Subject: Desktop two-armed robot kit

Hello,

We sell build-it-yourself kits to hobbyists and school robotics clubs. We would like a desktop hobby robot with two arms on a turning body, in the manner of a small industrial machine, for pick-and-place demonstrations. We expect to sell 20 a year. Buyers pay from their own pockets, so we want a mid-priced product, but sound joints are worth some money.

One arm is complete: two motions at the shoulder, an elbow and a turning tool mount. It must hold 0.1 kg with the arm level for as long as the owner likes, and reach at least 225 mm from shoulder to tool face. Our tools bolt to four M3 threads on a 40 mm circle. The other arm needs only its two shoulder motions and an open elbow where the owner can carry on building. The body and the tool turn without end, and the other joints through at least 160 degrees. Every joint should reach 250 degrees a second unloaded.

With its arms hanging, the robot should be no more than 400 mm high and 500 mm wide. Its base must fit in a 160 mm circle, and it should weigh less than 2.5 kg. It may be fixed to the bench. It is used indoors in dry rooms, and must take a 100 N push on the body.

It should run for half an hour without a mains lead, and the battery must change without tools. Owners drive it by radio and program it over USB. Leads should run inside the limbs, where they can't snag.

We need a stop button on a part that stands still, where no arm can hit it. Pressing it, or losing the radio link, must cut every drive within half a second. The arms may sink when that happens.

Regards

# The design

### What the level arm asks

Left and right are as seen from the front; the right arm is the complete one. The worst steady case is that arm held level with its payload. I allow 0.18 kg for the forearm and 0.29 kg for the upper arm with its elbow drive.

- Shoulder: 9.81 × (0.1 × 0.25 + 0.18 × 0.21 + 0.29 × 0.095) = 0.9 N m.
- Elbow: 9.81 × (0.1 × 0.0755 + 0.18 × 0.035) = 0.14 N m.
- Waist, arm straight out sideways: 0.9 + 0.57 × 9.81 × 0.1545 = 1.8 N m of tilt, ignoring the left arm's counterweight.

That tilt moves the centre of gravity about 90 mm off the axis, past a 70 mm foot radius. The robot would fall over, so the foot gets four bench screws on a 124 mm circle.

### A body that turns without end

Power could come up from the base, but the waist's slip ring would then carry the full servo current. Seven stalled servos draw 2.5 × 4 + 3.5 × 2 + 0.8 = 17.8 A. I put the battery, regulator and controller in the torso instead, so only the two wires of the stop loop cross the waist, on a small pancake slip ring. The waist servo hangs shaft down in the torso's neck, so its leads don't cross the joint either.

The swing axis is 308.5 mm above the bench. A straight arm reaches 175 + 75.5 = 250.5 mm, so its tool face hangs 58 mm above the bench. The hatch on top reaches 355.5 mm.

### Shoulder torque without losing speed

| Option for the right shoulder | Continuous torque | Speed | Result |
|---|---|---|---|
| Standard 11 kg cm servo, direct | 0.27 N m | 350°/s | Can't hold 0.9 N m |
| Same servo, geared down 3.3:1 | 0.9 N m | 106°/s, over 55° of travel | Too slow, too little travel |
| 41 kg cm servo in the same case, direct | 1.0 N m | 330°/s | Chosen |

I take a quarter of stall torque as continuous. The margin is only a tenth, so a long hold needs a temperature test.

| Joint | Needs | Drive gives | What carries the tilt |
|---|---|---|---|
| Waist | 0.47 N m to reach 300°/s in 0.9 s with 0.08 kg m² | 0.49 N m | 6805 and 6705 bearings |
| Right swing, lift | 0.9 N m | 1.0 N m | one 6805 each |
| Left swing, lift | 0.07 N m | 0.27 N m | one 6805 each |
| Elbow | 0.14 N m | 0.27 N m | one 6805 |
| Wrist | payload up to 76 mm off axis | 0.075 N m | one 6802 |

### Keeping the tilt off the servo shafts

At the right swing, the level arm puts about 1.4 N m across the joint. A hobby servo's 5.9 mm spline is a poor place to carry that, and a tilt of 1.3° would already close a 1 mm gap at the 45 mm rim. Each standard servo therefore turns a hub in a 25 × 37 × 7 ball bearing around its horn.

The horn alone centres the hub. The bearing's housing can float 0.35 mm each way until its four screws are tight, and the servo sits on rubber mounts that take up the remaining error. Four dogs on a 9.5 mm radius turn the driven part; at 4 N m stall each takes 4 / (4 × 0.0095) = 105 N.

The waist has a second bearing 21.5 mm further down the same hub, so 1.8 N m becomes a pair of 84 N forces. Webs that carry a loaded joint are ribbed or crowned. I estimate that a level arm takes up to 0.45 mm of the 1 mm rim gaps; this is still to be tested.

### A wrist inside a 20 mm neck

With 3 mm walls, the forearm's neck has 14 mm inside. A standard case is 19.7 mm wide and doesn't fit; a 12.2 mm micro servo does. It lies off the wrist axis and drives the tool flange through two 18-tooth gears. At one to one, the servo's angle sensor reads the flange directly. The price is free play: 0.37 mm at the 9 mm pitch radius, or about 2.4° at the tool.

### Twenty sets of shells

There are 22 different printed pieces, and the most numerous, the drum cap, comes to 80 a year. Mould tools would never pay. Filament printing would need supports under the domes and inside the drums; sintered nylon needs none. A print can't hold a bearing fit, however, so every piece with a bearing seat is turned.

| Pieces | Material | Process | What it asks of the shape |
|---|---|---|---|
| Pedestals, stop box, torso, yokes, arm rings, tubes, forearm, caps | PA12 | nylon powder printing | 3 mm walls (tube, cap faces and servo hood 2 mm), 0.25 mm play a side at spigots, ways out for powder |
| Servo webs, driven plates, elbow carrier | PA12 | nylon powder printing | ribs or crowns where loaded, slots that forgive scatter |
| Bearing housings, hubs, wrist retainer | acetal | turning, then drilling and milling | seats bored or turned in one chucking |
| Wrist wheel | acetal | turning, then hobbing | tooth gaps that run out through the shoulder |
| Wrist pinion | PA12 | nylon powder printing | the servo's spline finishes its socket |
| Hatch, tray, wrist plate, tool flange | PA12 | nylon powder printing | hatch printed on end, so that its catches bend along the layers |
| Controller board | FR4 | etched, soldered | wide copper for the servo rail |

Shells plug together on keyed spigots with 2 mm radial screws. Servos, horns, bearings, battery, regulator, switch, slip ring and connectors are bought.

### Leads and the stop

Leads run from the torso through each servo ring, round the bearing housing in a loop, along the yoke's neck and, in the right arm, down the tube. In-line connectors in the yokes and the elbow let a servo be changed without rewiring. No wire crosses the wrist. The left lift servo stands 18.5 mm out of its yoke's web, too far for a drum cap with 11 mm of room, so a hood printed in one with the yoke covers it and the lead beside it. The servo still goes in from behind.

On the pedestal, even a stop button with its top only 36 mm above the bench would be hit by a hanging tool longer than 58 − 36 = 22 mm, and a hand that goes for it would pass under the arms. It therefore sits on a box of its own, screwed to the bench in front of the robot, 560 mm from the waist axis. The arms sweep 154.5 + 250.5 = 405 mm plus the tool's length, and the box's foot begins at 560 − 36 = 524 mm, which leaves room for a tool that is 100 mm long with what it holds. For a longer one the owner must set the box further out; 300 mm of spare lead lies in the pedestal for that. The lead comes out through a hole above the foot and runs along the bench under four clips. If it were crushed until its cores touched, it would bridge the button, so the instructions ask for a trial press before each session. That doesn't help if the lead is crushed later on, so the fault stays open: the lead needs a hard conduit along the bench before release. While the radio link lives, the controller sends a beat through the button's closed contact to a watchdog, which cuts all seven servos 0.26 s after the last beat. A broken wire or a hung controller therefore stops the robot too.

### Building and servicing it

1. Join the two pedestals.
2. Build the waist and swing units on the bench, screw them into the torso, and lower it onto the pedestal. Pass the stop lead out through the hole above the foot, plug it into the button in its box, screw pedestal and box to the bench, and clip the lead down.
3. Fit the yokes, then the upper arms, whose tubes are bedded in epoxy, and close the right shoulder's caps.
4. Fit the elbow unit and the forearm, plug in their leads and close their caps.
5. Drop in tray, board and battery, and snap on the hatch.

### Check against the brief

| Target | Result | Verdict |
|---|---|---|
| Hold 0.1 kg level | 0.9 of 1.0 N m, with the payload's centre at the tool face | to be tested warm |
| Reach 225 mm | 250.5 mm | met |
| Tool threads | four M3 on 40 mm | met |
| Endless body and tool | no limiting lead | met |
| 160° elsewhere | servos give 180° | met, except by the right lift with its arm hanging; it has all 180° with the arm swung level forward, where 40° inward still leaves its elbow 175 × cos 40° = 134 mm in front of the swing axis, more than the 45 + 45 mm radii of torso and elbow; hanging, it has only about 158° before it meets the pedestal, so the shoulders must move outward or the buyer be asked whether this will do |
| 250°/s | slowest is 300°/s, by rating | met |
| 400 mm high, 500 mm wide | 355.5 and 415.5 mm | met |
| Base in 160 mm | 70 mm radius at the foot; the stop box stands apart | met |
| Under 2.5 kg | 1.9 kg estimated, with the stop box | to be weighed |
| 100 N push | at the swing axis, 100 × 0.065 = 6.5 N m on the waist against the level arm's 1.8 N m; the waist gap closes, then the rim bears | strength of the waist web and its screws to be worked out, then tested |
| Half an hour | 22 Wh against about 18 W (3 A at 6 V) | to be tested |
| Battery without tools | snap hatch, strap, plug | met |
| Radio and USB | room for a radio controller module on the board, though the module itself isn't in the model yet; USB port in the back | module to be added, then tested |
| Stop in 0.5 s | 0.26 s from the last beat; on a lost link the controller must notice the loss within 0.5 − 0.26 = 0.24 s | that time to be set in its program and the stop lead's conduit added, then tested |
| Button out of reach | its box begins 524 mm from the waist axis, against 405 mm plus the tool | met for tools up to 100 mm long with what they hold; for longer ones the box must stand further out |
| Leads inside | all within the limbs, the left lift servo's under its hood; only the stop lead lies outside, clipped to the bench | met in the limbs |
| Open left elbow | same elbow ring as the right | met for light additions; an arm like the right one needs the changes named below |
| Dry rooms indoors | nylon, acetal and open electronics suit them | met |
| Mid price | printing, turning and bought parts have yet to be priced | not costed |

At 40° inward, a hanging arm's elbow would be 154.5 − 175 × sin 40° = 42 mm from the waist axis, inside the pedestal. The control software must avoid this. The right arm, hanging straight, meets the pedestal at about 18° inward, which leaves its lift 180 − (40 − 18) = 158°.

An owner who completes the left arm like the right one needs the stronger shoulder servos, since 0.27 N m won't hold it. The left yoke and upper-arm ring must change too: their rim gap is only 0.5 mm, of which a level arm may take 0.45 mm, and the ring's web has a lighter crown. There are no brakes, so the arms sink when power goes.

design.py (build123d, millimetres) builds the pieces and their assembly, and ends with product, the parts list, where each made piece names the folder of its shop programs. Its other words: bodies: what moves as one, the first standing still; joins: how the copies of a body hold; joints: a tree, each at 0 in the pose drawn; couples: gears, screws, belts and cables; cables: drawn only; order: each copy with the way it comes from, and how far; show: about six seconds of the product at work; stands: false if it is held, hung or bolted down; mounted: what a wall, door or bench holds; yearly: how many are made in a year; spec: the ratings, loads, sizes and flows of such a product; drives: what moves each axis; tools: tool points with their payload. Part 1 of 3:

FILE: design.py
"""Desktop two-armed hobby robot: printed shells on hobby servos. Left and right are as seen from the front.
The right arm is complete; the left one ends, unfinished, in its empty elbow ring."""

import math

from build123d import *


# ---- Axes and pose
AXIS_Z = 308.5  # swing axis above the bench
SHOULDER_X = 154.5  # waist axis to lift axis
UPPER_ARM = 175  # lift axis to elbow axis
SWING = {"left": 34.5, "right": 43}  # forward from hanging
LIFT = {"left": 12.5, "right": -34}  # outward from hanging
ELBOW = 90  # backward from straight
SWING_RANGE, LIFT_RANGE, ELBOW_RANGE = (-45, 135), (-40, 140), (-60, 120)  # the servos' 180 degrees

# ---- Shells, plug joints and their radial screws
R, WALL = 45, 3  # torso, drums and discs
BORE = R - WALL
FIT = 0.25  # a side, spigot in bore
GAP = 0.5  # between links that turn on each other
LOADED_GAP = 1  # at the rims of waist, swings and right lift: an outstretched arm takes up to 0.45 of it, and the prints scatter
LEAD_IN = 0.5
SPIGOT, SPIGOT_WALL, SPIGOT_LENGTH = BORE - FIT, 2.5, 10
SPIGOT_BORE = SPIGOT - SPIGOT_WALL
PAD, PAD_WIDTH = 5.5, 8  # the spigot's thickness and width at a screw, whose tip stays inside it
KEY = (1, 3, 2)  # height, width and length of the key that clocks a spigot
SEAM_HOLE = 5  # radial screw to seam
FOUR, THREE = (0, 90, 180, 270), (90, 180, 270)
SHELL_SCREW_D, SHELL_HEAD_D, SHELL_PILOT, SHELL_CLEAR = 2, 4, 1.6, 2.2  # countersunk screws in the radial holes
SERVO_PILOT, SMALL_PILOT, SMALL_CLEAR, M3_CLEAR = 2.4, 1.8, 2.4, 3.4
OVAL, OVAL_R = (8, 15), 25  # cable openings: radial and tangential size, pitch radius

# ---- Pedestal
FOOT_R, FOOT_T, FOOT_BLEND = 70, 3, 5
FOOT_HOLE, FOOT_HOLE_R = 4.5, 62  # bench screws
PEDESTAL_R, LOWER_TOP, TAPER_START, TAPER_TOP, TAPER_MID_R = 50, 130, 135, 240, 46.4
GUSSET_T, GUSSET_BLEND, GUSSET_ROUND = 5, 5, 1
GUSSET_EDGE = [(FOOT_R, FOOT_T + 0.5), (57.6, 19.5), (49, 49)]  # foot, middle and top of its hollow edge
STOP_ANGLE, STOP_DISTANCE, STOP_WAY = 290, 560, (12, 16)  # the stop box, in front and beyond the arms' sweep; diameter and height of the hole for its lead, which lets the plug through
STOP_BOX, STOP_NOTCH = (24, 36, 4, 50), (6, 2.5)  # radii of its body and foot, the foot's thickness and the box's height; width and height of the lead's way in
STOP_CLIPS, STOP_CLIP, STOP_CLIP_WAY = (105, 240, 375, 505), (10, 16, 4), (3.5, 2.2)  # where clips hold the lead on the bench, their size and the lead's way through
STOP_D, STOP_HEAD, STOP_BODY_L, STOP_NUT, STOP_PLUG, STOP_PITCH = 16, (24, 20), 24, (19, 3), (10, 5, 12), 5  # a 16 mm mushroom button

# ---- Standard servo (MG996R case, 40.7 x 19.7 x 42.9, 25-tooth spline), z up its shaft from the underside of its tabs
CASE_L, CASE_W, CASE_MID = 40.7, 19.7, 10
CASE_BOTTOM, CASE_TOP, GEAR_COVER, TOWER_D, TOWER_TOP = -27, 8.5, 1.5, 13, 12.5
TAB_L, TAB_T = 54, 2.5
TAB_HOLES = [(CASE_MID + x, y) for x in (-24.5, 24.5) for y in (-5, 5)]
TAB_HOLE, MOUNT_D, MOUNT_T, EYELET, EYELET_FLANGE = 4.5, 7, 2, (3, 3.5), (6, 0.3)  # the rubber mount in each hole, and the bore and outside of its eyelet
TAB_RISE = MOUNT_T + EYELET_FLANGE[1]  # a tab stands so far off its bosses
SPLINE_D, SPLINE_TEETH, SPLINE_TOP = 5.9, 25, 15.9
HORN_D, HORN_T, HORN_HUB_D, HORN_HUB_L, HORN_HOLE_R = 20, 2.5, 9, 2, 7
HORN_SOCKET = 3.2  # its centre screw draws the floor of its socket onto the spline's end
HORN_FACE = SPLINE_TOP - HORN_SOCKET + HORN_HUB_L + HORN_T
GROMMET, GROMMET_Z = (2, 4, 4), -23
WINDOW, LEAD_NOTCH = (41.3, 20.8), (2.2, 5.4)
WEB_FACE, DRIVEN_FACE, BOSS_D = 10, 20, 7  # the facing sides of the web that carries the servo and of the one that it drives

# ---- Bearing round each standard servo's horn (6805), in the servo's frame
BEARING_BORE, BEARING_OD, BEARING_W, BEARING_LAND, BEARING_Z = 25, 37, 7, 1.5, 12.5
BEARING_TOP = BEARING_Z + BEARING_W
SEAT_GRIP, HORN_PLAY, SEAT_PLAY = 0.02, 0.05, 0.1  # a side: a ring's press in its turned seat, the horn's play in the hub, and that of the tool flange's pin
DRAW, LIP = 0.3, 1.5  # what is left open so that screws clamp a ring, however the print under it has come out; the lip that bears on it
HOUSING_R, HOUSING_FLANGE_R, HOUSING_HOLE_R, HOUSING_HOLES = 20.8, 26.5, 23.5, (55, 125, 235, 305)
HOUSING_FLOAT, HOUSING_SCREW_D, HOUSING_PILOT_DEPTH = 0.35, 2.2, 7.5  # the housing floats each way until its screws are tight, and the horn alone centres it
HOUSING_HOLE = HOUSING_SCREW_D + 2 * HOUSING_FLOAT
HUB_FACE = BEARING_TOP + LIP + GAP  # the middle of a driven web, dished to clear the housing
DOG_D, DOG_R, HUB_BORE, CROWN_RECESS_R = 4, 9.5, 7, 12
DOG_SLOT = (4.8, 4.3)  # radial length and width: its flanks take the torque, and its length the print's scatter
PLATE_CROWN = [(14, 3.5), (30, 2), (39, 0)]  # radius and height of what stiffens a driven web, so that the arm's moment doesn't close the gap
RING_CROWN, LIGHT_CROWN = [(22, 4.5), (28, 0)], [(24, 2), (28, 0)]
ARM_RIB_Y, ARM_RIB = 13, [(-36, 0), (-14, 13), (30, 13), (37, 7.5), (41, 7.5), (41, 0)]  # two beams take the right tube's moment to the hub: x and height over the web
RIB_T, RING_RIBS, RING_RIB_DEPTH = 3, (38, 90, 142, 218, 270, 322), 14  # ribs do the same for a servo's web
LEAD_OVAL_R, RING_OVALS, RING_LEAD = 33, (120, 240), 117  # leads pass a servo's web outside the housing
PLATE_OVAL_R, PLATE_OVALS = 26, (22, 158)  # in line with the yoke's neck

# ---- Waist, in its servo's frame: a longer hub runs in a second bearing (6705) down in the pedestal
WAIST_DROP, STEADY_OD, STEADY_W, STEADY_LAND, STEADY_PLAY = 20, 32, 4, 1, 0.2
STEADY_Z, WAIST_HUB_FACE = BEARING_TOP + WAIST_DROP - STEADY_W, HUB_FACE + WAIST_DROP
SLEEVE_R, STEM_R, STEM_SHOULDER = 18.8, 11.5, 2.5  # the housing and the hub between the two bearings
CUP_R, CUP_FLOOR, CUP_OVAL_R, CUP_OVAL = 20, 7, 31, 315  # the floor of the waist plate's cone, and the way for the stop button's lead
WEB_DEPTH, WEB_BEAM_Y, WEB_BEAM_X, HEAD_ROOM = 9, 12.4, -22.5, 6.5  # the waist web's rim and beams, and the counterbore for a pan head
TRACK_DISC, TRACK_R, TRACK_Z, LEDGE_R = (60, 78, 1.6), (32.5, 35.5), 13.9, 37  # the stop button's slip ring, and the ledge that it lies on
BRUSH, BRUSH_FLANGE, BRUSH_SCREW_Y, BRUSH_SEAT = (7, 8), (7, 20, 1.5), 7.5, 5

# ---- Torso, about the crossing of waist and swing axes
TORSO_L, BAND, STRIP = 120, 21, 2.5  # white centre, orange ring, rim of the horn plate
NECK_BOTTOM, NECK_TOP = TAPER_TOP + STRIP + LOADED_GAP - AXIS_Z, -47.5
CREASE, RUN_OUT, RUN_OUT_POWER = (48, 30.5), (53.5, 38.5), 2.8  # the neck's blend, seen from below: half length and half width of its crease and of its edge
THROAT_R, NECK_SCREW_R, NECK_BOSS_D, NECK_BOSS_H = 32, 35, 8, 17
HATCH_X, HATCH_L, HATCH_T, HATCH_ANGLE, HATCH_CORNER = 5, 85, 2, 60, 10
OPENING, OPENING_CORNER = (77, 69), 4
CATCH_W, CATCH_T, CATCH_BARB, CATCH_Z, HATCH_LEAD = 16, 1.2, 0.6, 18, 3
NAIL_SLOT = (4, 47, 1.5)  # half under the hatch's left end: length, width and depth
SWITCH_X, SWITCH_CUTOUT, SWITCH_FACE, SWITCH_Y = -25, (19.2, 12.9), (21, 15), 44  # in the back
USB_PORT, USB_H = (14, 10), 5.5  # the port in the back, and its height over the board

# ---- Tray, battery and board, about the middle of the tray's underside
TRAY_Z, TRAY, TRAY_SCREWS = -27, (76, 63, 2.5), [(x, way * y) for x, y in ((-33, 25), (33, 20)) for way in (-1, 1)]
TRAY_WINDOW, TRAY_NOTCH, TRAY_NOTCH_X, TRAY_BOSS_H, TRAY_PILOT_DEPTH = (32, 44), (12, 10), -17, 12, 7.5
BATTERY, BATTERY_X, BATTERY_SUNK = (19, 37, 69), -26.6, 2.5  # two 18650 cells side by side, upright
POCKET_WALL, POCKET_FLOOR, POCKET_H, POCKET_PLAY, STRAP_W, STRAP_T = 1.4, 2, 32, 0.4, 12, 1.2
BOARD, BOARD_X, POST_D, POST_H = (50, 66, 1.6), 12, 6, 13
BOARD_HOLE, BOARD_HOLES, BOARD_REST = 2.7, [(-21.5, -29.5), (21.5, -29.5), (21.5, 29.5)], (-15, 29)
MODULE_X, STOP_SOCKET = -15.2, (1.5, 29.5)  # the controller module and the socket for the stop loop, on the board
REGULATOR, REGULATOR_AT, REGULATOR_GAP = (32, 43), (2, -10), 3  # the step-down module under the board
REGULATOR_PINS = [(x, y) for y in (-19, 19) for x in (-2.5, 2.5)]
PIN, SOCKET_PITCH, FIRST_SOCKET, SOCKET_H, PLUG_H = 2.54, 7, (22.5, -20), 3.2, 13  # a socket's place is that of its ground pin
WAYS = {"left swing": 3, "left lift": 3, "right elbow": 3, "right lift": 3, "right swing": 3, "waist": 4, "right wrist": 4}  # a fourth wire returns the angle
SERVO_SOCKETS = {name: (FIRST_SOCKET[0] - PIN * (ways - 1) / 2, FIRST_SOCKET[1] + k * SOCKET_PITCH) for k, (name, ways) in enumerate(WAYS.items())}
POWER_SOCKETS = {"battery": (0, -19), "switch": (-19, -19)}
POWER_PITCH, POWER_PIN_HOLE, POWER_SOCKET_H, POWER_PLUG_H = 5, 1.8, 8, 14

# ---- Shoulder yoke and forearm: z along the drum from its web face, x toward the disc
YOKE_W, NECK_W, NECK_MOUTH = 20, 60, 30
DISC_RIM, DOME_TOP, DOME_EDGE, DISC_BLEND = 70, 53, 56.6, 3.5
RING_BLEND, DOME_BLEND = 10, 3.5
YOKE_BOSS, YOKE_BOSS_D = 8.5, 5.8  # depth of the left servo's tabs from the web face
HOOD_T, HOOD_PLAY, HOOD_ROUND = 2, 1, (3, 1.5)  # the hood over the left servo's case: wall, room over the case, and the rounding of its corners and top

# ---- Arm rings and tube: z along the drum from one face, x toward the socket
RING_W, SOCKET_END = 30, 60
SHOULDER_SOCKET_D, SHOULDER_SOCKET_BLEND, ELBOW_SOCKET_D, ELBOW_SOCKET_CHAMFER = 32, 2.5, 29.8, 2
TUBE_D, TUBE_WALL, TUBE_PLAY, TUBE_PAD = 24, 2, 0.4, 3.6
CARRIER_RIM, CARRIER_SLEEVE, CARRIER_OVAL, CARRIER_KEY = 1, 5, 55, 225
LUG_R, LUG_Z = 37.5, 16.5  # three lugs deep in the elbow ring, for the carrier's screws
ELBOW_WEB, FOREARM_OVAL_R, FOREARM_OVALS = DRIVEN_FACE - WEB_FACE - GAP, 32, (120, 180, 240, 300)  # the forearm's cavity and the openings in its web

# ---- Drum cap
CAP_H, CAP_BLEND, CAP_SPIGOT, CAP_GAP = 13, 5, 7.2, 56
CAP_T, SCALLOP_WALL = 2, 1.5  # its face carries nothing
BOLTS, BOLT_R, SCALLOP_D, SCALLOP_DEPTH, STUD_D, STUD_SUNK, STUD_BLEND = 13, 40, 13, 4.4, 6.5, 1.3, 1.8

# ---- Wrist, inside neck and disc
MICRO_L, MICRO_W, MICRO_MID, MICRO_BOTTOM, MICRO_TOP, MICRO_TOWER_D, MICRO_TOWER_TOP = 22.8, 12.2, 5.5, -18.5, 4, 11.6, 10
MICRO_TAB_L, MICRO_HOLES = 32, [(MICRO_MID - 14, 0), (MICRO_MID + 14, 0)]
MICRO_SPLINE_D, MICRO_SPLINE_TEETH, MICRO_SPLINE_TOP, MICRO_SEAT = 4.8, 21, 14, 46
MICRO_LEAD_Z, MICRO_GROOVE, MICRO_PEG_D = -14.5, (1.5, 5.6), 2  # its lead leaves the end wall by the shaft, and goes in along a groove
WRIST_LEAD_HOLE, WRIST_LEAD_AT = 14, (21, 25)
MODULE, TEETH, BACKLASH, GEAR_X, GEAR_W = 1, 18, 0.3, 57.5, 4.5  # one to one, so that the servo's angle is the flange's
GEAR_CENTRES = MODULE * TEETH + 0.1  # a little open, for printed teeth
PINION_Y = math.sqrt(GEAR_CENTRES**2 - (YOKE_W / 2) ** 2)
WRIST_BORE, WRIST_OD, WRIST_W, WRIST_LAND, WRIST_BEARING_X = 15, 24, 5, 1.4, 63  # 6802
WRIST_PLATE_T, JOURNAL_L, HUB_SCREW_R, HUB_PIN = 2, 4.5, 4.2, (3.5, 3)
RETAINER_R, RETAINER_HOLE_R, RETAINER_HOLES, RETAINER_NOTCH = 18.5, 15.5, (70, 180, 290), (22, 2.7)  # the notch for the pinion and its screw: across and deep
FLANGE_D, FLANGE_T, FLANGE_RECESS, TOOL_HOLE_R, INSERT_D, INSERT_L = 52, 5, (14, 2.5), 20, 4, 4
TOOL_X = DISC_RIM + GAP + FLANGE_T

# ---- Wiring
LEAD_D, LEAD_BEND = 1.2, 5  # one 22 AWG core of a flat servo lead, and the lead's bend radius
WIRE_D, WIRE_BEND = 2.3, 8.5  # 16 AWG silicone wire
LANE = 1.6  # between leads that run together
SADDLE_W, SADDLE_L, SADDLE_H, SADDLE_BAR, SADDLE_SLOT = 4, 7, 3, 1.4, 3.2  # a bridge that takes a cable tie
TIE_W, TIE_T, TIE_LOOP_W, TIE_LEAD = 2.5, 1, 5, 4  # the tie's strap, and the room in its loop for one lead
LINE_L, LINE_T, LINE_PLUG_L, LINE_PLUG_T, LINE_GRIP = 18, 4, 14, 2.7, 5  # 2.54 in-line servo connector, and how far its plug stands out
LINE_W = {ways: PIN * ways + 3 for ways in (3, 4)}
CLIP_L, CLIP_T, CLIP_BARB, CLIP_STOP = 6, 1, 0.5, 1  # the clip in which its socket stands on edge

UP = (Align.CENTER, Align.CENTER, Align.MIN)
DOWN = (Align.CENTER, Align.CENTER, Align.MAX)
FLIP = Rot(180, 0, 0)
ALONG_X = Plane.YZ.location  # a frame whose z is the piece's x
PLATE_KEY, CAP_KEY = Rot(0, 0, 45), Rot(0, 0, 180)


# ---- Features that several pieces share
def polar(radius, angle, z=0):
    return Vector(radius * math.cos(math.radians(angle)), radius * math.sin(math.radians(angle)), z)


def radial(radius, z, angles):
    """Places on a cylinder about z, each with its own z pointing outward."""
    return [Rot(0, 0, a) * Pos(radius, 0, z) * Rot(0, 90, 0) for a in angles]


def turned(*profile, mode=Mode.ADD):
    """A (radius, z) outline revolved about z."""
    with BuildSketch(Plane.XZ) as section:
        Polygon(*profile, align=None)
    revolve(section.sketch, Axis.Z, mode=mode)


def bored(radius, z0, z1, mouths=(True, True)):
    """A bore along z with a lead-in at its lower and upper mouth."""
    low, high = (LEAD_IN * m for m in mouths)
    side = [(radius + low, z0), (radius, z0 + low), (radius, z1 - high), (radius + high, z1)]
    turned((0, z0), *dict.fromkeys(side), (0, z1), mode=Mode.SUBTRACT)


def holes(places, diameter, depth):
    """Holes that go in against each place's z."""
    with Locations(*places):
        Cylinder(diameter / 2, depth, align=DOWN, mode=Mode.SUBTRACT)


def countersunk(places, depth, clear=SHELL_CLEAR, head=SHELL_HEAD_D):
    """Clearance holes for countersunk screws, whose heads end flush at the places."""
    with Locations(*[p * Pos(0, 0, LEAD_IN) for p in places]):
        CounterSinkHole(clear / 2, head / 2 + LEAD_IN, depth + LEAD_IN, counter_sink_angle=90)


def screw_pads(z0, z1, pilots, radius=SPIGOT):
    """Thickens a spigot from z0 to z1 behind each pilot hole for a radial screw."""
    with Locations(*[Rot(0, 0, math.degrees(math.atan2(p.position.Y, p.position.X))) * Pos(radius - PAD, 0, z0) for p in pilots]):
        Box(PAD - 1, PAD_WIDTH, z1 - z0, align=(Align.MIN, Align.CENTER, Align.MIN))
    holes(pilots, SHELL_PILOT, PAD)


def key(seam, radius=SPIGOT, way=False):
    """The key on a spigot, or the way for it. The frame seam lies on the axis, its x toward the key and its z into the shell."""
    play = FIT * way
    with Locations(seam * Pos(radius, 0, 0)):
        Box(2 * (KEY[0] + play), KEY[1] + 2 * play, KEY[2] + 2 * play, align=UP, mode=Mode.SUBTRACT if way else Mode.ADD)


def ovals(z, radius, angles, thickness=WALL):
    """Cable openings through a web whose underside is at z."""
    with BuildSketch(Plane.XY.offset(z)) as openings:
        with Locations(*[Rot(0, 0, a) * Pos(radius, 0) for a in angles]):
            Ellipse(OVAL[0] / 2, OVAL[1] / 2)
    extrude(openings.sketch, thickness, mode=Mode.SUBTRACT)


def ribs(angles, *profile):
    """Radial ribs with a (radius, z) outline."""
    for angle in angles:
        with BuildSketch(Plane.XZ.rotated((0, 0, angle))) as section:
            Polygon(*profile, align=None)
        extrude(section.sketch, RIB_T / 2, both=True)


def beams(plane, offsets, *profile):
    """Straight ribs with one outline, drawn in the plane and set off from it."""
    for offset in offsets:
        with BuildSketch(plane.offset(offset)) as section:
            Polygon(*profile, align=None)
        extrude(section.sketch, RIB_T / 2, both=True)


def servo_window(z0, z1):
    """The opening for a standard servo's case, with a notch for its lead."""
    with BuildSketch(Plane.XY.offset(z0)) as window:
        with Locations((CASE_MID, 0)):
            Rectangle(*WINDOW)
        with Locations((CASE_MID - WINDOW[0] / 2, 0)):
            Rectangle(2 * LEAD_NOTCH[0], LEAD_NOTCH[1])
    extrude(window.sketch, z1 - z0, mode=Mode.SUBTRACT)


HOUSING_PILOTS = [Pos(polar(HOUSING_HOLE_R, a, WEB_FACE)) for a in HOUSING_HOLES]
HORN_HOLES = [Pos(polar(HORN_HOLE_R, a)) for a in FOUR]
DOG_ANGLES = [a + 45 for a in FOUR]
DOGS = [Pos(polar(DOG_R, a)) for a in DOG_ANGLES]


def dog_slots(z, depth):
    """A radial slot for each of a hub's dogs, from z upward."""
    with BuildSketch(Plane.XY.offset(z)) as slots:
        with Locations(*[Rot(0, 0, a) * Pos(DOG_R, 0) for a in DOG_ANGLES]):
            SlotOverall(*DOG_SLOT)
    extrude(slots.sketch, depth, mode=Mode.SUBTRACT)


def bearing_stand(low):
    """In the servo's frame, from low upward: a wall on each side of the case, with a land for the bearing's outer ring and bosses for the housing."""
    outer = BEARING_OD / 2 - SEAT_GRIP - HOUSING_FLOAT
    land = outer - BEARING_LAND
    with BuildPart() as stand:
        turned((land, low), (HOUSING_R + 1, low), (HOUSING_R + 1, WEB_FACE), (outer, WEB_FACE), (outer, BEARING_Z), (land, BEARING_Z))
        Box(2 * R, WINDOW[1], 2 * R, mode=Mode.SUBTRACT)
        with Locations(*HOUSING_PILOTS):
            Cylinder(BOSS_D / 2, WEB_FACE - low, align=DOWN)
        holes(HOUSING_PILOTS, SMALL_PILOT, HOUSING_PILOT_DEPTH)
    return stand.part


def servo_web(radius, low=TAB_T):
    """A flat web in the servo's frame, with the bearing's stand on it and bosses behind it for the tabs' mounts."""
    seat = TAB_T + TAB_RISE
    with Locations((0, 0, WEB_FACE)):
        Cylinder(radius, WALL, align=DOWN)
    with Locations(*[(x, y, seat) for x, y in TAB_HOLES]):
        Cylinder(BOSS_D / 2, WEB_FACE - seat, align=UP)
    add(bearing_stand(low))
    servo_window(low, WEB_FACE)
    holes([Pos(x, y, WEB_FACE) for x, y in TAB_HOLES], SERVO_PILOT, WEB_FACE - seat)
    holes(HOUSING_PILOTS, SMALL_PILOT, HOUSING_PILOT_DEPTH)


def driven_web(radius, crown):
    """In the servo's frame: a crowned web whose collar centres on the hub and bears on the bearing's inner ring."""
    back, seat, collar, land = DRIVEN_FACE + WALL, HUB_FACE + WALL, BEARING_BORE / 2 + FIT, BEARING_BORE / 2 + BEARING_LAND
    with BuildPart() as web:
        turned((0, HUB_FACE), (collar, HUB_FACE), (collar, BEARING_TOP), (land, BEARING_TOP), (land + 2, HUB_FACE), (HOUSING_R + GAP, HUB_FACE),
               (HOUSING_R + 2, DRIVEN_FACE), (radius, DRIVEN_FACE), (radius, back), *[(r, back + h) for r, h in reversed(crown)],
               (CROWN_RECESS_R, back + crown[0][1]), (CROWN_RECESS_R, seat), (0, seat))
        holes([Pos(0, 0, seat) * h for h in HORN_HOLES], M3_CLEAR, WALL)
        dog_slots(HUB_FACE, WALL)
    return web.part


def clip(spot, ways):
    """Two barbed fingers and two stops for an in-line socket. The spot lies on the web under its middle, x toward its mouth."""
    side, top = LINE_T / 2, LINE_W[ways]
    with BuildSketch(Plane(spot * Plane.YZ.location)) as fingers:
        for way in (-1, 1):
            Polygon(*[(way * y, z) for y, z in ((side, -1), (side + CLIP_T, -1), (side + CLIP_T, top + 2), (side + CLIP_T / 2, top + 2),
                                                (side - CLIP_BARB, top + 0.5), (side - CLIP_BARB, top), (side, top))][::way], align=None)
    extrude(fingers.sketch, CLIP_L / 2, both=True)
    with Locations(*[spot * Pos(way * (LINE_L / 2 + FIT + CLIP_STOP), 0, 0) for way in (-1, 1)]):
        Box(2 * CLIP_STOP, LINE_T, 2 * CLIP_STOP)


def saddles(spots, height=SADDLE_H):
    """Bridges for cable ties. Each spot lies on its bar's top, x along the leads and z away from the wall."""
    with Locations(*spots):
        Box(SADDLE_L, SADDLE_W, height + 1, align=DOWN)
    with Locations(*[p * Pos(0, 0, -SADDLE_BAR) for p in spots]):
        Box(SADDLE_SLOT, SADDLE_W, SADDLE_H - SADDLE_BAR, align=DOWN, mode=Mode.SUBTRACT)


def spline_section(diameter, teeth, z):
    with BuildSketch(Plane.XY.offset(z)) as section:
        Polygon(*[polar(diameter / 2 - 0.25 * (k % 2), 180 * k / teeth) for k in range(2 * teeth)], align=None)
    return section.sketch


def gear_section(teeth, z):
    """Involute teeth, 20 degrees; one stands on +x."""
    pressure, pitch = math.radians(20), MODULE * teeth / 2
    base, root, tip = pitch * math.cos(pressure), pitch - 1.25 * MODULE, pitch + MODULE
    involute = lambda a: math.tan(a) - a
    thick = (MODULE * math.pi - BACKLASH) / 2
    half = lambda r: math.degrees(thick / (2 * pitch) + involute(pressure) - involute(math.acos(base / max(r, base))))
    radii = [base + (tip - base) * (k / 4) ** 1.5 for k in range(5)]
    with BuildSketch(Plane.XY.offset(z)) as section:
        with BuildLine():
            for k in range(teeth):
                a, step = 360 * k / teeth, 360 / teeth
                for side in (-1, 1):
                    Line(polar(root, a + side * half(base)), polar(base, a + side * half(base)))
                    Spline(*[polar(r, a + side * half(r)) for r in radii])
                ThreePointArc(polar(tip, a - half(tip)), polar(tip, a), polar(tip, a + half(tip)))
                ThreePointArc(polar(root, a + half(base)), polar(root, a + step / 2), polar(root, a + step - half(base)))
        make_face()
    return section.sketch


# ---- Pedestal
PEDESTAL_SCREWS = radial(PEDESTAL_R, LOWER_TOP - SEAM_HOLE, FOUR)
TAPER_PILOTS = radial(PEDESTAL_R - WALL - FIT, LOWER_TOP - SEAM_HOLE, FOUR)
PEDESTAL_SEAM = Pos(0, 0, LOWER_TOP) * Rot(0, 0, 45) * FLIP
WAIST_SCREWS = radial(R, TAPER_TOP - SEAM_HOLE, (0, 90, 180))  # sides and back
STOP_LINE = Rot(0, 0, STOP_ANGLE)  # its x runs along the bench to the stop box
STOP_BOX_PLACE = STOP_LINE * Pos(STOP_DISTANCE, 0, 0)
STOP_PLACE = STOP_BOX_PLACE * Pos(0, 0, STOP_BOX[3])


def make_lower_pedestal():
    with BuildPart() as piece:
        with BuildSketch(Plane.XY.offset(FOOT_T)) as plan:
            Circle(PEDESTAL_R)
            with PolarLocations(0, 2, angular_range=180):
                Rectangle(2 * FOOT_R - 0.2, GUSSET_T)
            fillet([v for v in plan.vertices() if math.hypot(v.X, v.Y) < PEDESTAL_R + 1 and v.X * v.Y], GUSSET_BLEND)
        extrude(amount=GUSSET_EDGE[-1][1] - FOOT_T)
        for angle in FOUR:
            with BuildSketch(Plane.XZ.rotated((0, 0, angle))):
                with BuildLine():
                    ThreePointArc(*GUSSET_EDGE)
                    Polyline(GUSSET_EDGE[-1], (FOOT_R, GUSSET_EDGE[-1][1]), GUSSET_EDGE[0])
                make_face()
            extrude(amount=2 * GUSSET_T, both=True, mode=Mode.SUBTRACT)
        fillet([e for e in piece.edges().filter_by(GeomType.CIRCLE) if e.bounding_box().size.Z > GUSSET_T], GUSSET_ROUND)
        with BuildSketch(Plane.XZ) as section:
            Polygon((0, 0), (FOOT_R - LEAD_IN, 0), (FOOT_R, LEAD_IN), (FOOT_R, FOOT_T), (PEDESTAL_R, FOOT_T), (PEDESTAL_R, LOWER_TOP), (0, LOWER_TOP), align=None)
            fillet(section.vertices().sort_by_distance((PEDESTAL_R, FOOT_T))[0], FOOT_BLEND)
        revolve(axis=Axis.Z)
        bored(PEDESTAL_R - WALL, 0, LOWER_TOP)
        holes(radial(PEDESTAL_R + 1, STOP_WAY[1], (STOP_ANGLE,)), STOP_WAY[0], WALL + 2)
        holes([Pos(polar(FOOT_HOLE_R, a + 45, FOOT_T)) for a in FOUR], FOOT_HOLE, FOOT_T)
        key(PEDESTAL_SEAM, PEDESTAL_R - WALL - FIT, way=True)
        countersunk(PEDESTAL_SCREWS, WALL + 1)
    return piece.part


def make_stop_box():
    """Screwed to the bench, and open beneath; the lead comes in under its foot, on the robot's side."""
    radius, foot, foot_t, top = STOP_BOX
    with BuildPart() as piece:
        turned((radius - WALL, 0), (foot - LEAD_IN, 0), (foot, LEAD_IN), (foot, foot_t), (radius, foot_t), (radius, top - 2), (radius - 2, top),
               (0, top), (0, top - WALL), (radius - WALL, top - WALL))
        holes([Pos(0, 0, top)], STOP_D + 2 * FIT, WALL)
        holes([Pos(polar((radius + foot) / 2, a + 45, foot_t)) for a in FOUR], FOOT_HOLE, foot_t)
        with Locations((-foot - 1, 0, 0)):
            Box(foot - radius + WALL + 2, *STOP_NOTCH, align=(Align.MIN, Align.CENTER, Align.MIN), mode=Mode.SUBTRACT)
    return piece.part


def make_tapered_pedestal():
    spigot, low, middle = PEDESTAL_R - WALL - FIT, LOWER_TOP - SPIGOT_LENGTH, (TAPER_START + TAPER_TOP) / 2
    seat = TAPER_TOP - SPIGOT_LENGTH - 2
    with BuildPart() as piece:
        with BuildSketch(Plane.XZ.rotated((0, 0, 135))):
            with BuildLine():
                ThreePointArc((PEDESTAL_R, TAPER_START), (TAPER_MID_R, middle), (R, TAPER_TOP))
                Polyline((R, TAPER_TOP), (BORE + LEAD_IN, TAPER_TOP), (BORE, TAPER_TOP - LEAD_IN), (BORE, seat))
                ThreePointArc((BORE, seat), (TAPER_MID_R - WALL, middle), (PEDESTAL_R - WALL, TAPER_START + 2))
                Polyline((PEDESTAL_R - WALL, TAPER_START + 2), (spigot - SPIGOT_WALL, LOWER_TOP + 2), (spigot - SPIGOT_WALL, low), (spigot - LEAD_IN, low),
                         (spigot, low + LEAD_IN), (spigot, LOWER_TOP), (PEDESTAL_R, LOWER_TOP), (PEDESTAL_R, TAPER_START))
            make_face()
        revolve(axis=Axis.Z)
        key(PEDESTAL_SEAM, spigot)
        key(Pos(0, 0, TAPER_TOP) * FLIP * PLATE_KEY, way=True)
        screw_pads(low, LOWER_TOP, TAPER_PILOTS, spigot)
        countersunk(WAIST_SCREWS, WALL + 1)
    return piece.part


# ---- Joint parts, each in its servo's frame
PLATE_SEAT = WEB_FACE + LOADED_GAP + STRIP
PLATE_PILOTS = radial(SPIGOT, PLATE_SEAT + SEAM_HOLE, FOUR)
SERVO_RING_PILOTS = radial(SPIGOT, WEB_FACE - BAND - SEAM_HOLE, FOUR)


def make_horn_plate():
    """Plugs into a yoke's disc. Its wall is smooth all round, since leads slide along it."""
    top, wall, step = DRIVEN_FACE + WALL, SPIGOT - PAD, PLATE_SEAT + 2
    with BuildPart() as piece:
        turned((wall, top), (SPIGOT - LEAD_IN, top), (SPIGOT, top - LEAD_IN), (SPIGOT, PLATE_SEAT), (R, PLATE_SEAT), (R, PLATE_SEAT - STRIP),
               (SPIGOT_BORE, PLATE_SEAT - STRIP), (SPIGOT_BORE, step - 1), (wall, step))
        add(driven_web(SPIGOT - 1, PLATE_CROWN))
        key(Pos(0, 0, PLATE_SEAT) * PLATE_KEY)
        holes(PLATE_PILOTS, SHELL_PILOT, PAD + 1)
        ovals(DRIVEN_FACE, PLATE_OVAL_R, PLATE_OVALS, WALL + PLATE_CROWN[0][1])
    return piece.part


def make_waist_plate():
    """Plugs into the pedestal. A cone carries the floor on which the waist's hub stands, and a ledge the slip ring."""
    top, ledge, floor, collar = DRIVEN_FACE + WALL, TRACK_Z + TRACK_DISC[2], WAIST_HUB_FACE, BEARING_BORE / 2 + FIT
    with BuildPart() as piece:
        turned((0, floor), (collar, floor), (collar, floor - 1), (collar + LEAD_IN, floor - LIP), (collar + LIP, floor - LIP), (collar + LIP, floor + GAP), (CUP_R, floor + GAP),
               (SPIGOT_BORE, top - 2), (SPIGOT_BORE, ledge + WALL), (LEDGE_R, ledge + 1), (LEDGE_R, ledge), (SPIGOT_BORE, ledge), (SPIGOT_BORE, PLATE_SEAT - STRIP + LEAD_IN),
               (SPIGOT_BORE + LEAD_IN, PLATE_SEAT - STRIP), (R, PLATE_SEAT - STRIP), (R, PLATE_SEAT), (SPIGOT, PLATE_SEAT), (SPIGOT, top - LEAD_IN),
               (CUP_R - WALL, floor + CUP_FLOOR), (0, floor + CUP_FLOOR))
        key(Pos(0, 0, PLATE_SEAT) * PLATE_KEY)
        screw_pads(ledge, top, PLATE_PILOTS)
        holes([Pos(0, 0, floor + CUP_FLOOR) * h for h in HORN_HOLES], HEAD_ROOM, CUP_FLOOR - WALL)
        holes([Pos(0, 0, floor + WALL) * h for h in HORN_HOLES], M3_CLEAR, WALL)
        dog_slots(floor, WALL + GAP)
        ovals(top, CUP_OVAL_R, (CUP_OVAL,), floor - top)
    return piece.part


HOUSING_SCREWS = [p * Pos(0, 0, DRAW + WALL) for p in HOUSING_PILOTS]
HOUSING_FOOT, HOUSING_TOP = WEB_FACE + DRAW, BEARING_TOP + LIP


def housing_inside(waist=False):
    """The (radius, z) outline of a housing's bore, from its mouth on."""
    seat, land, steady, lip = BEARING_OD / 2 - SEAT_GRIP, BEARING_OD / 2 - BEARING_LAND, STEADY_OD / 2, STEADY_Z + STEADY_W + STEADY_PLAY
    mouth = [(seat + LEAD_IN, HOUSING_FOOT), (seat, HOUSING_FOOT + LEAD_IN), (seat, BEARING_TOP), (land, BEARING_TOP)]
    if not waist:
        return [*mouth, (land, HOUSING_TOP)]
    return [*mouth, (land, STEADY_Z - 2), (steady, STEADY_Z - 1), (steady, lip), (steady - STEADY_LAND, lip), (steady - STEADY_LAND, HOUSING_TOP + WAIST_DROP)]


def housing_outside(waist=False):
    """Its outside, from its far end to its foot."""
    flange, sleeve = HOUSING_FOOT + WALL, [(SLEEVE_R, HOUSING_TOP + 2), (HOUSING_R, HOUSING_TOP)]
    radius, end = (SLEEVE_R, HOUSING_TOP + WAIST_DROP) if waist else (HOUSING_R, HOUSING_TOP)
    return [(radius - LEAD_IN, end), (radius, end - LEAD_IN), *sleeve * waist, (HOUSING_R, flange), (HOUSING_FLANGE_R - LEAD_IN, flange),
            (HOUSING_FLANGE_R, flange - LEAD_IN), (HOUSING_FLANGE_R, HOUSING_FOOT)]


def make_bearing_housing(waist=False):
    """Its lip clamps the outer ring onto the stand. Pan heads in wide holes fix it where the horn has centred it.
    The waist's reaches on down to the second bearing, which slides in its seat."""
    with BuildPart() as piece:
        turned(*housing_inside(waist), *housing_outside(waist))
        holes(HOUSING_SCREWS, HOUSING_HOLE, WALL)
    return piece.part


def make_waist_housing():
    return make_bearing_housing(True)


JOURNAL_R, HORN_POCKET_R = BEARING_BORE / 2 + SEAT_GRIP, HORN_D / 2 + HORN_PLAY


def hub_outside(waist=False):
    """The (radius, z) outline of a hub, from the face with the dogs to the end with the horn."""
    land, steady, top = BEARING_BORE / 2 + BEARING_LAND, BEARING_BORE / 2 + STEADY_LAND, WAIST_HUB_FACE if waist else HUB_FACE - DRAW
    nose = [(JOURNAL_R - LEAD_IN, top), (JOURNAL_R, top - LEAD_IN)]
    if not waist:
        return [*nose, (JOURNAL_R, BEARING_Z), (land, BEARING_Z), (land, BEARING_Z - LIP)]
    low, high = BEARING_TOP + STEM_SHOULDER, STEADY_Z - STEM_SHOULDER
    return [*nose, (JOURNAL_R, STEADY_Z), (steady, STEADY_Z), (steady, high), (STEM_R, high), (STEM_R, low), (land, low), (land, BEARING_TOP),
            (JOURNAL_R, BEARING_TOP), (JOURNAL_R, BEARING_Z), (JOURNAL_R - LEAD_IN, BEARING_Z - LEAD_IN)]


def make_bearing_hub(waist=False):
    """Its pocket centres it on the horn, and four dogs turn the driven web. The horn's screws draw its lip up against the inner ring;
    the waist's has a shoulder for each of its two bearings instead, and stands on the plate with its whole face."""
    outside = hub_outside(waist)
    top, low = outside[0][1], outside[-1][1]
    with BuildPart() as piece:
        turned(*outside, (HORN_POCKET_R + LEAD_IN, low), (HORN_POCKET_R, low + LEAD_IN), (HORN_POCKET_R, HORN_FACE), (HUB_BORE / 2, HORN_FACE), (HUB_BORE / 2, top))
        with Locations(*[Pos(0, 0, top) * d for d in DOGS]):
            Cylinder(DOG_D / 2, WALL, align=UP)
        chamfer(piece.edges().group_by(Axis.Z)[-1], LEAD_IN)
        holes([Pos(0, 0, top) * h for h in HORN_HOLES], M3_CLEAR, top - HORN_FACE)
    return piece.part


def make_waist_hub():
    return make_bearing_hub(True)


WEB_SEAM, RING_SEAM = Pos(0, 0, WEB_FACE) * Rot(0, 0, 90) * FLIP, Pos(0, 0, WEB_FACE - BAND) * Rot(0, 0, 135) * FLIP
WEB_BACK = WEB_FACE - WEB_DEPTH
NECK_SCREWS = [Pos(polar(NECK_SCREW_R, a + 45, WEB_BACK + WALL)) for a in FOUR]
BRUSH_PLACE = Pos(-sum(TRACK_R) / 2, 0, BRUSH_SEAT)
BRUSH_SCREWS = [BRUSH_PLACE * Pos(0, way * BRUSH_SCREW_Y, -BRUSH_FLANGE[2]) * FLIP for way in (-1, 1)]


def make_waist_web():
    """A rim, a frame of beams round the servo and a rib to each of the neck's screws carry the arms' moment."""
    under = WEB_FACE - WALL
    with BuildPart() as piece:
        turned((SPIGOT_BORE, under), (SPIGOT_BORE, WEB_BACK), (SPIGOT - LEAD_IN, WEB_BACK), (SPIGOT, WEB_BACK + LEAD_IN), (SPIGOT, under))
        span = lambda a, b: [(a, under), (a, WEB_BACK), (b, WEB_BACK), (b, under)]
        chord = lambda offset: math.sqrt((SPIGOT_BORE + 1) ** 2 - offset**2)
        beams(Plane.XZ, (-WEB_BEAM_Y, WEB_BEAM_Y), *span(WEB_BEAM_X, chord(WEB_BEAM_Y)))
        beams(Plane.YZ, (WEB_BEAM_X,), *span(-NECK_SCREWS[0].position.Y, NECK_SCREWS[0].position.Y))
        ribs([a + 45 for a in FOUR], *span(HOUSING_R, SPIGOT_BORE + 1))
        with Locations(*[s * Pos(0, 0, -WALL) for s in NECK_SCREWS]):
            Cylinder(HEAD_ROOM / 2 + 2, under - WEB_BACK, align=UP)
        with Locations(BRUSH_PLACE):
            Box(*BRUSH_FLANGE[:2], under - BRUSH_SEAT, align=UP)
        servo_web(SPIGOT, WEB_BACK)
        key(WEB_SEAM)
        holes(NECK_SCREWS, M3_CLEAR, WALL)
        holes([s * FLIP for s in NECK_SCREWS], HEAD_ROOM, WEB_DEPTH)
        with Locations(BRUSH_PLACE):
            Box(BRUSH[0] + 2 * FIT, BRUSH[1] + 2 * FIT, WEB_DEPTH, align=UP, mode=Mode.SUBTRACT)
        holes(BRUSH_SCREWS, SMALL_PILOT, WEB_DEPTH)
    return piece.part


RING_SADDLE_R = LEAD_OVAL_R + LANE + TIE_LEAD / 2
RING_SADDLES = {way: Rot(0, 0, -way * RING_LEAD) * Pos(RING_SADDLE_R, 0) * Rot(0, -90, 0) for way in (-1, 1)}


def make_servo_ring():
    seat = WEB_FACE - BAND
    low = seat - SPIGOT_LENGTH
    with BuildPart() as piece:
        turned((R, WEB_FACE), (R, seat), (SPIGOT, seat), (SPIGOT, low + LEAD_IN), (SPIGOT - LEAD_IN, low), (SPIGOT_BORE, low),
               (SPIGOT_BORE, seat + 2), (BORE, seat + 2 + WALL), (BORE, WEB_FACE))
        servo_web(BORE)
        back = WEB_FACE - WALL
        ribs(RING_RIBS, (HOUSING_R, back), (HOUSING_R, TAB_T), (BORE + 1, back - RING_RIB_DEPTH), (BORE + 1, back))
        key(RING_SEAM)
        screw_pads(low, seat, SERVO_RING_PILOTS)
        saddles(RING_SADDLES.values(), BORE - RING_SADDLE_R)
        ovals(WEB_FACE - WALL, LEAD_OVAL_R, RING_OVALS)
    return piece.part


# ---- Torso
SIDES = {"left": -1, "right": 1}
SWING_X = TORSO_L / 2 + BAND - WEB_FACE
SWING_PLACE = {s: Plane((way * SWING_X, 0, 0), (0, -1, 0), (way, 0, 0)).location for s, way in SIDES.items()}
TORSO_SCREWS = {s: [ALONG_X * p for p in radial(R, way * (TORSO_L / 2 - SEAM_HOLE), FOUR)] for s, way in SIDES.items()}
WAIST_SERVO = Pos(0, 0, NECK_BOTTOM + WEB_FACE) * FLIP * Rot(0, 0, 90)  # its case points forward, clear of the battery
TRAY_PLACE, BOARD_PLACE = Pos(HATCH_X, 0, TRAY_Z), Pos(BOARD_X, 0, TRAY[2] + POST_H)
SWITCH_PLACE = Plane((SWITCH_X, SWITCH_Y, 0), (1, 0, 0), (0, 1, 0)).location


def neck_blend():
    """The chamfer and hollow blend between neck and barrel, on the side of +y."""
    with BuildPart() as blend:
        for angle in range(-12, 193, 6):
            c, s = abs(polar(1, angle).X), abs(polar(1, angle).Y)
            crease = CREASE[1] + (CREASE[0] - CREASE[1]) * c**3
            edge = ((c / RUN_OUT[0]) ** RUN_OUT_POWER + (s / RUN_OUT[1]) ** RUN_OUT_POWER) ** (-1 / RUN_OUT_POWER)
            on_barrel = [(r, -math.sqrt((R - 0.2) ** 2 - (r * s) ** 2)) for r in (crease, edge)]
            with BuildSketch(Plane.XZ.rotated((0, 0, angle))):
                with BuildLine():
                    Bezier((R - 0.1, NECK_TOP), *on_barrel)
                    Polyline(on_barrel[-1], (20, -20), (20, NECK_TOP), (R - 0.1, NECK_TOP))
                make_face()
        loft()
        split(bisect_by=Plane.XZ, keep=Keep.BOTTOM)
    return blend.part


def make_torso():
    blend = neck_blend()
    with BuildPart() as piece:
        with Locations(ALONG_X * Rot(0, 0, 75)):
            Cylinder(R, TORSO_L)
        add([blend, blend.mirror(Plane.XZ)])
        with Locations((0, 0, NECK_BOTTOM)):
            Cylinder(R, NECK_TOP - NECK_BOTTOM, align=UP)
        with BuildSketch(Plane.XY) as bore:
            end = TORSO_L / 2
            Polygon((-end, 0), (-end, BORE + LEAD_IN), (LEAD_IN - end, BORE), (end - LEAD_IN, BORE), (end, BORE + LEAD_IN), (end, 0), align=None)
        revolve(axis=Axis.X, mode=Mode.SUBTRACT)
        with BuildPart():
            with Locations(*[TRAY_PLACE * Pos(x, y) for x, y in TRAY_SCREWS]):
                Cylinder(BOSS_D / 2, TRAY_BOSS_H, align=DOWN)
            Cylinder(BORE + 1, TORSO_L, rotation=(0, 90, 0), mode=Mode.INTERSECT)
        knee = NECK_TOP - 1.5
        turned((0, NECK_BOTTOM), (BORE + LEAD_IN, NECK_BOTTOM), (BORE, NECK_BOTTOM + LEAD_IN), (BORE, knee), (THROAT_R, knee + BORE - THROAT_R),
               (THROAT_R, -BORE / 2), (0, -BORE / 2), mode=Mode.SUBTRACT)
        with BuildPart():
            with BuildSketch(Plane.XY.offset(NECK_BOTTOM + WEB_DEPTH)):
                with PolarLocations(NECK_SCREW_R, 4, 45):
                    Circle(NECK_BOSS_D / 2)
                    Rectangle(BORE + 1 - NECK_SCREW_R, NECK_BOSS_D, align=(Align.MIN, Align.CENTER))
            extrude(amount=NECK_BOSS_H)
            turned((0, NECK_BOTTOM), (BORE + 1, NECK_BOTTOM), (BORE + 1, knee), (THROAT_R + 1, knee + BORE - THROAT_R), (0, knee + BORE - THROAT_R), mode=Mode.INTERSECT)
        holes([WAIST_SERVO * s for s in NECK_SCREWS], SERVO_PILOT, WALL + HOUSING_PILOT_DEPTH)
        holes([TRAY_PLACE * Pos(x, y) for x, y in TRAY_SCREWS], SHELL_PILOT, TRAY_PILOT_DEPTH)
        with BuildSketch(Plane.YZ.offset(HATCH_X)):  # beads for the hatch's catches
            edge = OPENING[1] / 2
            Polygon((edge, CATCH_Z), (edge + 1, CATCH_Z - 1), (edge + 5, CATCH_Z - 1), (edge, CATCH_Z + 8), align=None)
            mirror(about=Plane.YZ)
        extrude(amount=CATCH_W / 2 + 2, both=True)
        with BuildSketch(Plane.XY):
            with Locations((HATCH_X, 0)):
                RectangleRounded(*OPENING, OPENING_CORNER)
        extrude(amount=R, mode=Mode.SUBTRACT)
        with BuildSketch(Plane.YZ.offset(HATCH_X - HATCH_L / 2)):
            Rectangle(NAIL_SLOT[1], 2 * R, align=(Align.CENTER, Align.MIN))
            Circle(R - NAIL_SLOT[2], mode=Mode.SUBTRACT)
        extrude(amount=NAIL_SLOT[0] / 2, both=True, mode=Mode.SUBTRACT)
        board = (TRAY_PLACE * BOARD_PLACE * Pos(0, 0, BOARD[2])).position
        with BuildSketch(Plane.XZ):
            with Locations((board.X + MODULE_X, board.Z + USB_H)):
                RectangleRounded(*USB_PORT, 2)
        extrude(amount=-R - 1, mode=Mode.SUBTRACT)
        with Locations(SWITCH_PLACE):
            Box(*[v + 0.6 for v in SWITCH_FACE], WALL, align=UP, mode=Mode.SUBTRACT)
            Box(*SWITCH_CUTOUT, 2 * WALL, align=DOWN, mode=Mode.SUBTRACT)
        for seam in (WAIST_SERVO * WEB_SEAM, *[place * RING_SEAM for place in SWING_PLACE.values()]):
            key(seam, way=True)
        countersunk(TORSO_SCREWS["left"] + TORSO_SCREWS["right"], WALL + 1)
    return piece.part


def make_hatch():
    """Two ribs locate it along the opening; a springy catch on each side centres it and clicks under a bead, and its ramp lets go when pulled.
    The ribs' ends and the catches' tips taper, and lead it in."""
    edge, outer = OPENING[1] / 2 - FIT, R + HATCH_T
    under = lambda y: math.sqrt(BORE**2 - y**2)
    roof = lambda y: math.sqrt((R + HATCH_T / 2) ** 2 - y**2)
    barb = OPENING[1] / 2 + CATCH_BARB
    with BuildPart() as piece:
        with BuildSketch(Plane.YZ):
            Circle(outer)
            Circle(R, mode=Mode.SUBTRACT)
            Polygon((0, 0), polar(3 * R, 90 - HATCH_ANGLE), polar(3 * R, 90 + HATCH_ANGLE), align=None, mode=Mode.INTERSECT)
        extrude(amount=HATCH_L / 2, both=True)
        fillet([e for e in piece.edges().filter_by(GeomType.LINE) if abs(e.length - HATCH_T) < 0.01], HATCH_CORNER)
        with BuildSketch(Plane.YZ):
            rib = edge - OPENING_CORNER
            low = under(rib) - HATCH_LEAD
            Polygon((rib, roof(rib)), (rib - 2, roof(rib - 2)), (rib - 2, low), (rib, low), align=None)
            mirror(about=Plane.YZ)
        extrude(amount=OPENING[0] / 2 - FIT, both=True)
        chamfer(piece.edges().filter_by(Axis.Y).filter_by_position(Axis.Z, low - 0.1, low + 0.1), HATCH_LEAD)
        with BuildSketch(Plane.YZ):
            crest = CATCH_Z - CATCH_BARB
            nose, tip = barb - HATCH_LEAD, crest - 2 * HATCH_LEAD
            Polygon((edge, roof(edge)), (edge - CATCH_T, roof(edge - CATCH_T)), (edge - CATCH_T, crest - 2), (nose - 1, tip), (nose, tip),
                    (barb, crest - 0.6), (barb, crest), (edge, CATCH_Z + FIT), align=None)
            mirror(about=Plane.YZ)
        extrude(amount=CATCH_W / 2, both=True)
    return piece.part

def make_tray():
    """The battery stands in its pocket with half its height free for the fingers; its strap runs down two slots and under the floor."""
    pocket = [v + 2 * POCKET_PLAY for v in BATTERY[:2]]
    with BuildPart() as piece:
        with BuildSketch():
            RectangleRounded(*TRAY[:2], 3)
            with Locations((BOARD_X, 0)):
                RectangleRounded(*TRAY_WINDOW, 5, mode=Mode.SUBTRACT)
            with Locations((TRAY_NOTCH_X, TRAY[1] / 2)):  # for the leads of waist and stop loop
                RectangleRounded(TRAY_NOTCH[0], 2 * TRAY_NOTCH[1], 2, mode=Mode.SUBTRACT)
        extrude(amount=TRAY[2])
        floor = Plane((BATTERY_X, 0, -BATTERY_SUNK))
        with BuildSketch(floor.offset(-POCKET_FLOOR)):
            RectangleRounded(*[v + 2 * POCKET_WALL for v in pocket], 6)
        extrude(amount=POCKET_FLOOR + POCKET_H)
        with BuildSketch(floor):
            RectangleRounded(*pocket, 6 - POCKET_WALL)
        extrude(amount=POCKET_H, mode=Mode.SUBTRACT)
        chamfer(piece.faces().sort_by(Axis.Z)[-1].inner_wires()[0].edges(), LEAD_IN)
        with Locations(floor), GridLocations(BATTERY[0] + WALL, 0, 2, 1):
            Box(WALL, STRAP_W + 1, 3 * POCKET_H, mode=Mode.SUBTRACT)
        posts = [BOARD_PLACE * Pos(x, y) for x, y in BOARD_HOLES]
        with Locations(*posts, BOARD_PLACE * Pos(*BOARD_REST)):
            Cylinder(POST_D / 2, POST_H + 1, align=DOWN)
        holes(posts, SMALL_PILOT, TRAY_PILOT_DEPTH)
        countersunk([Pos(x, y, TRAY[2]) for x, y in TRAY_SCREWS], TRAY[2])
    return piece.part


def make_controller_board():
    with BuildPart() as piece:
        with BuildSketch():
            Rectangle(*BOARD[:2])
            with Locations(*BOARD_HOLES):
                Circle(BOARD_HOLE / 2, mode=Mode.SUBTRACT)
            with Locations(*POWER_SOCKETS.values()), GridLocations(0, POWER_PITCH, 1, 2):
                Circle(POWER_PIN_HOLE / 2, mode=Mode.SUBTRACT)
            with Locations(REGULATOR_AT), Locations(*REGULATOR_PINS):
                Circle(POWER_PIN_HOLE / 2, mode=Mode.SUBTRACT)
        extrude(amount=BOARD[2])
    return piece.part


# ---- Shoulder yoke and forearm
DISC_SCREWS = [ALONG_X * p for p in radial(R, DISC_RIM - SEAM_HOLE, FOUR)]
YOKE_CAP_SCREWS = radial(R, SEAM_HOLE - YOKE_W, (90, 270))
DISC_FLOOR = DISC_RIM - SPIGOT_LENGTH
DISC_SEAM = ALONG_X * Pos(0, 0, DISC_RIM) * FLIP * PLATE_KEY
YOKE_SADDLE = (23, 24)  # in line with the leads in the neck
YOKE_SADDLES = {way: Pos(YOKE_SADDLE[0], -way * YOKE_SADDLE[1], -WALL - SADDLE_H) * FLIP for way in (-1, 1)}
YOKE_CLIP_X, YOKE_CLIP_Y = -5, {"left lift": 33, "right lift": -15.5, "right elbow": -22.5, "right wrist": -29.5}  # behind the web
YOKE_CLIPS = {name: Pos(YOKE_CLIP_X, y, -WALL) * Rot(0, 180, 0) for name, y in YOKE_CLIP_Y.items()}
YOKE_SERVO = {"left": Pos(0, 0, -YOKE_BOSS) * FLIP, "right": Location()}


def dome(top, edge, radius, mode, corner=0, mouth=0):
    """The disc or the room in it, revolved about x: a shallow dome from top on the axis to edge at the rim."""
    with BuildSketch() as section:
        with BuildLine():
            TangentArc((top, 0), (edge, radius), tangent=(0, 1))
            Polyline(*dict.fromkeys([(edge, radius), (DISC_RIM - mouth, radius), (DISC_RIM, radius + mouth), (DISC_RIM, 0), (top, 0)]))
        make_face()
        if corner:
            fillet(section.vertices().sort_by_distance((edge, radius))[0], corner)
    revolve(section.sketch, Axis.X, mode=mode)


def neck_section(x, wall=0):
    with BuildSketch(Plane.YZ.offset(x)) as section:
        with Locations((0, -YOKE_W / 2)):
            SlotOverall(NECK_W - 2 * wall, YOKE_W - 2 * wall)
    return section.sketch


def yoke_skin():
    """Ring, flat neck and domed disc as one solid."""
    parting = R + 3
    with BuildPart() as disc:
        dome(DOME_TOP, DOME_EDGE, R, Mode.ADD, DISC_BLEND)
        extrude(neck_section(parting), DISC_FLOOR - parting)
        fillet([e for e in disc.edges(Select.NEW) if e.center().X > parting + 1], DOME_BLEND)
    with BuildPart() as skin:
        with Locations(Pos(0, 0, -YOKE_W / 2) * Rot(0, 0, 180)):
            Cylinder(R, 3 * YOKE_W)
        extrude(neck_section(0), DISC_FLOOR)
        fillet(skin.edges(Select.NEW), RING_BLEND)
        with Locations((DOME_TOP + 2, 0, 0)):
            Box(3 * R, 3 * R, YOKE_W, align=(Align.MAX, Align.CENTER, Align.MAX), mode=Mode.INTERSECT)
        add(disc.part)
    return skin.part


def make_shoulder_yoke(side="left"):
    """The left lift's bearing stands behind the web, the right one's on its face, where the servo's mounts lie in a well.
    A hood covers the left servo's case and lead, and is open to the window, through which the servo comes in."""
    skin, stand = yoke_skin(), bearing_stand({"left": WALL - YOKE_BOSS, "right": 0}[side])
    well = (TAB_L + 3, WINDOW[1])
    with BuildPart() as piece:
        add(skin)
        bored(BORE, -YOKE_W, -WALL, (True, False))
        dome(DOME_TOP + WALL, DISC_FLOOR, BORE, Mode.SUBTRACT, mouth=LEAD_IN)
        extrude(neck_section(NECK_MOUTH, WALL), DISC_FLOOR - NECK_MOUTH, mode=Mode.SUBTRACT)
        if side == "right":
            with Locations((CASE_MID, 0)):
                Box(well[0] + 2 * WALL, well[1] + 2 * WALL, TAB_RISE + WALL, align=DOWN)
                Box(*well, TAB_RISE, align=DOWN, mode=Mode.SUBTRACT)
        else:
            room = HOOD_PLAY - YOKE_BOSS - CASE_BOTTOM
            with BuildPart() as hood:
                with BuildSketch(Plane.XY):
                    with Locations((CASE_MID, 0)):
                        RectangleRounded(well[0] + 2 * HOOD_T, well[1] + 2 * HOOD_T, HOOD_ROUND[0])
                extrude(amount=room + HOOD_T)
                fillet(hood.faces().sort_by(Axis.Z)[-1].edges(), HOOD_ROUND[1])
                with Locations((CASE_MID, 0)):
                    Box(*well, room, align=UP, mode=Mode.SUBTRACT)
        with Locations(*[YOKE_SERVO[side] * Pos(x, y, -TAB_RISE) for x, y in TAB_HOLES]):
            Cylinder(YOKE_BOSS_D / 2, YOKE_BOSS - TAB_RISE, align=DOWN)
        servo_window(-YOKE_BOSS, 0)
        with Locations(*TAB_HOLES):
            CounterSinkHole(SERVO_PILOT / 2, SERVO_PILOT / 2 + 0.6, YOKE_BOSS, counter_sink_angle=90)
        with Locations(YOKE_SERVO[side]):
            add(stand)
        if side == "left":
            ovals(-YOKE_W, OVAL_R, THREE, YOKE_W)
        else:
            ovals(-WALL, LEAD_OVAL_R, (180,))
            root = HOUSING_HOLE_R + SMALL_PILOT
            ribs(HOUSING_HOLES, (root, 0), (BORE - 1, 0), (BORE - 1, WALL), (root, WEB_FACE - 1))
        saddles([YOKE_SADDLES[SIDES[side]]])
        for name, spot in YOKE_CLIPS.items():
            if name.startswith(side):
                clip(spot, WAYS[name])
        key(DISC_SEAM, way=True)
        key(Pos(0, 0, -YOKE_W) * CAP_KEY, way=True)
        countersunk(DISC_SCREWS + YOKE_CAP_SCREWS, WALL + 1)
    return piece.part


def make_right_shoulder_yoke():
    return make_shoulder_yoke("right")


FOREARM_HORN = Pos(0, 0, DRIVEN_FACE - ELBOW_WEB) * FLIP
WRIST_SERVO = Plane((MICRO_SEAT, PINION_Y, -YOKE_W / 2), (0, -1, 0), (1, 0, 0)).location
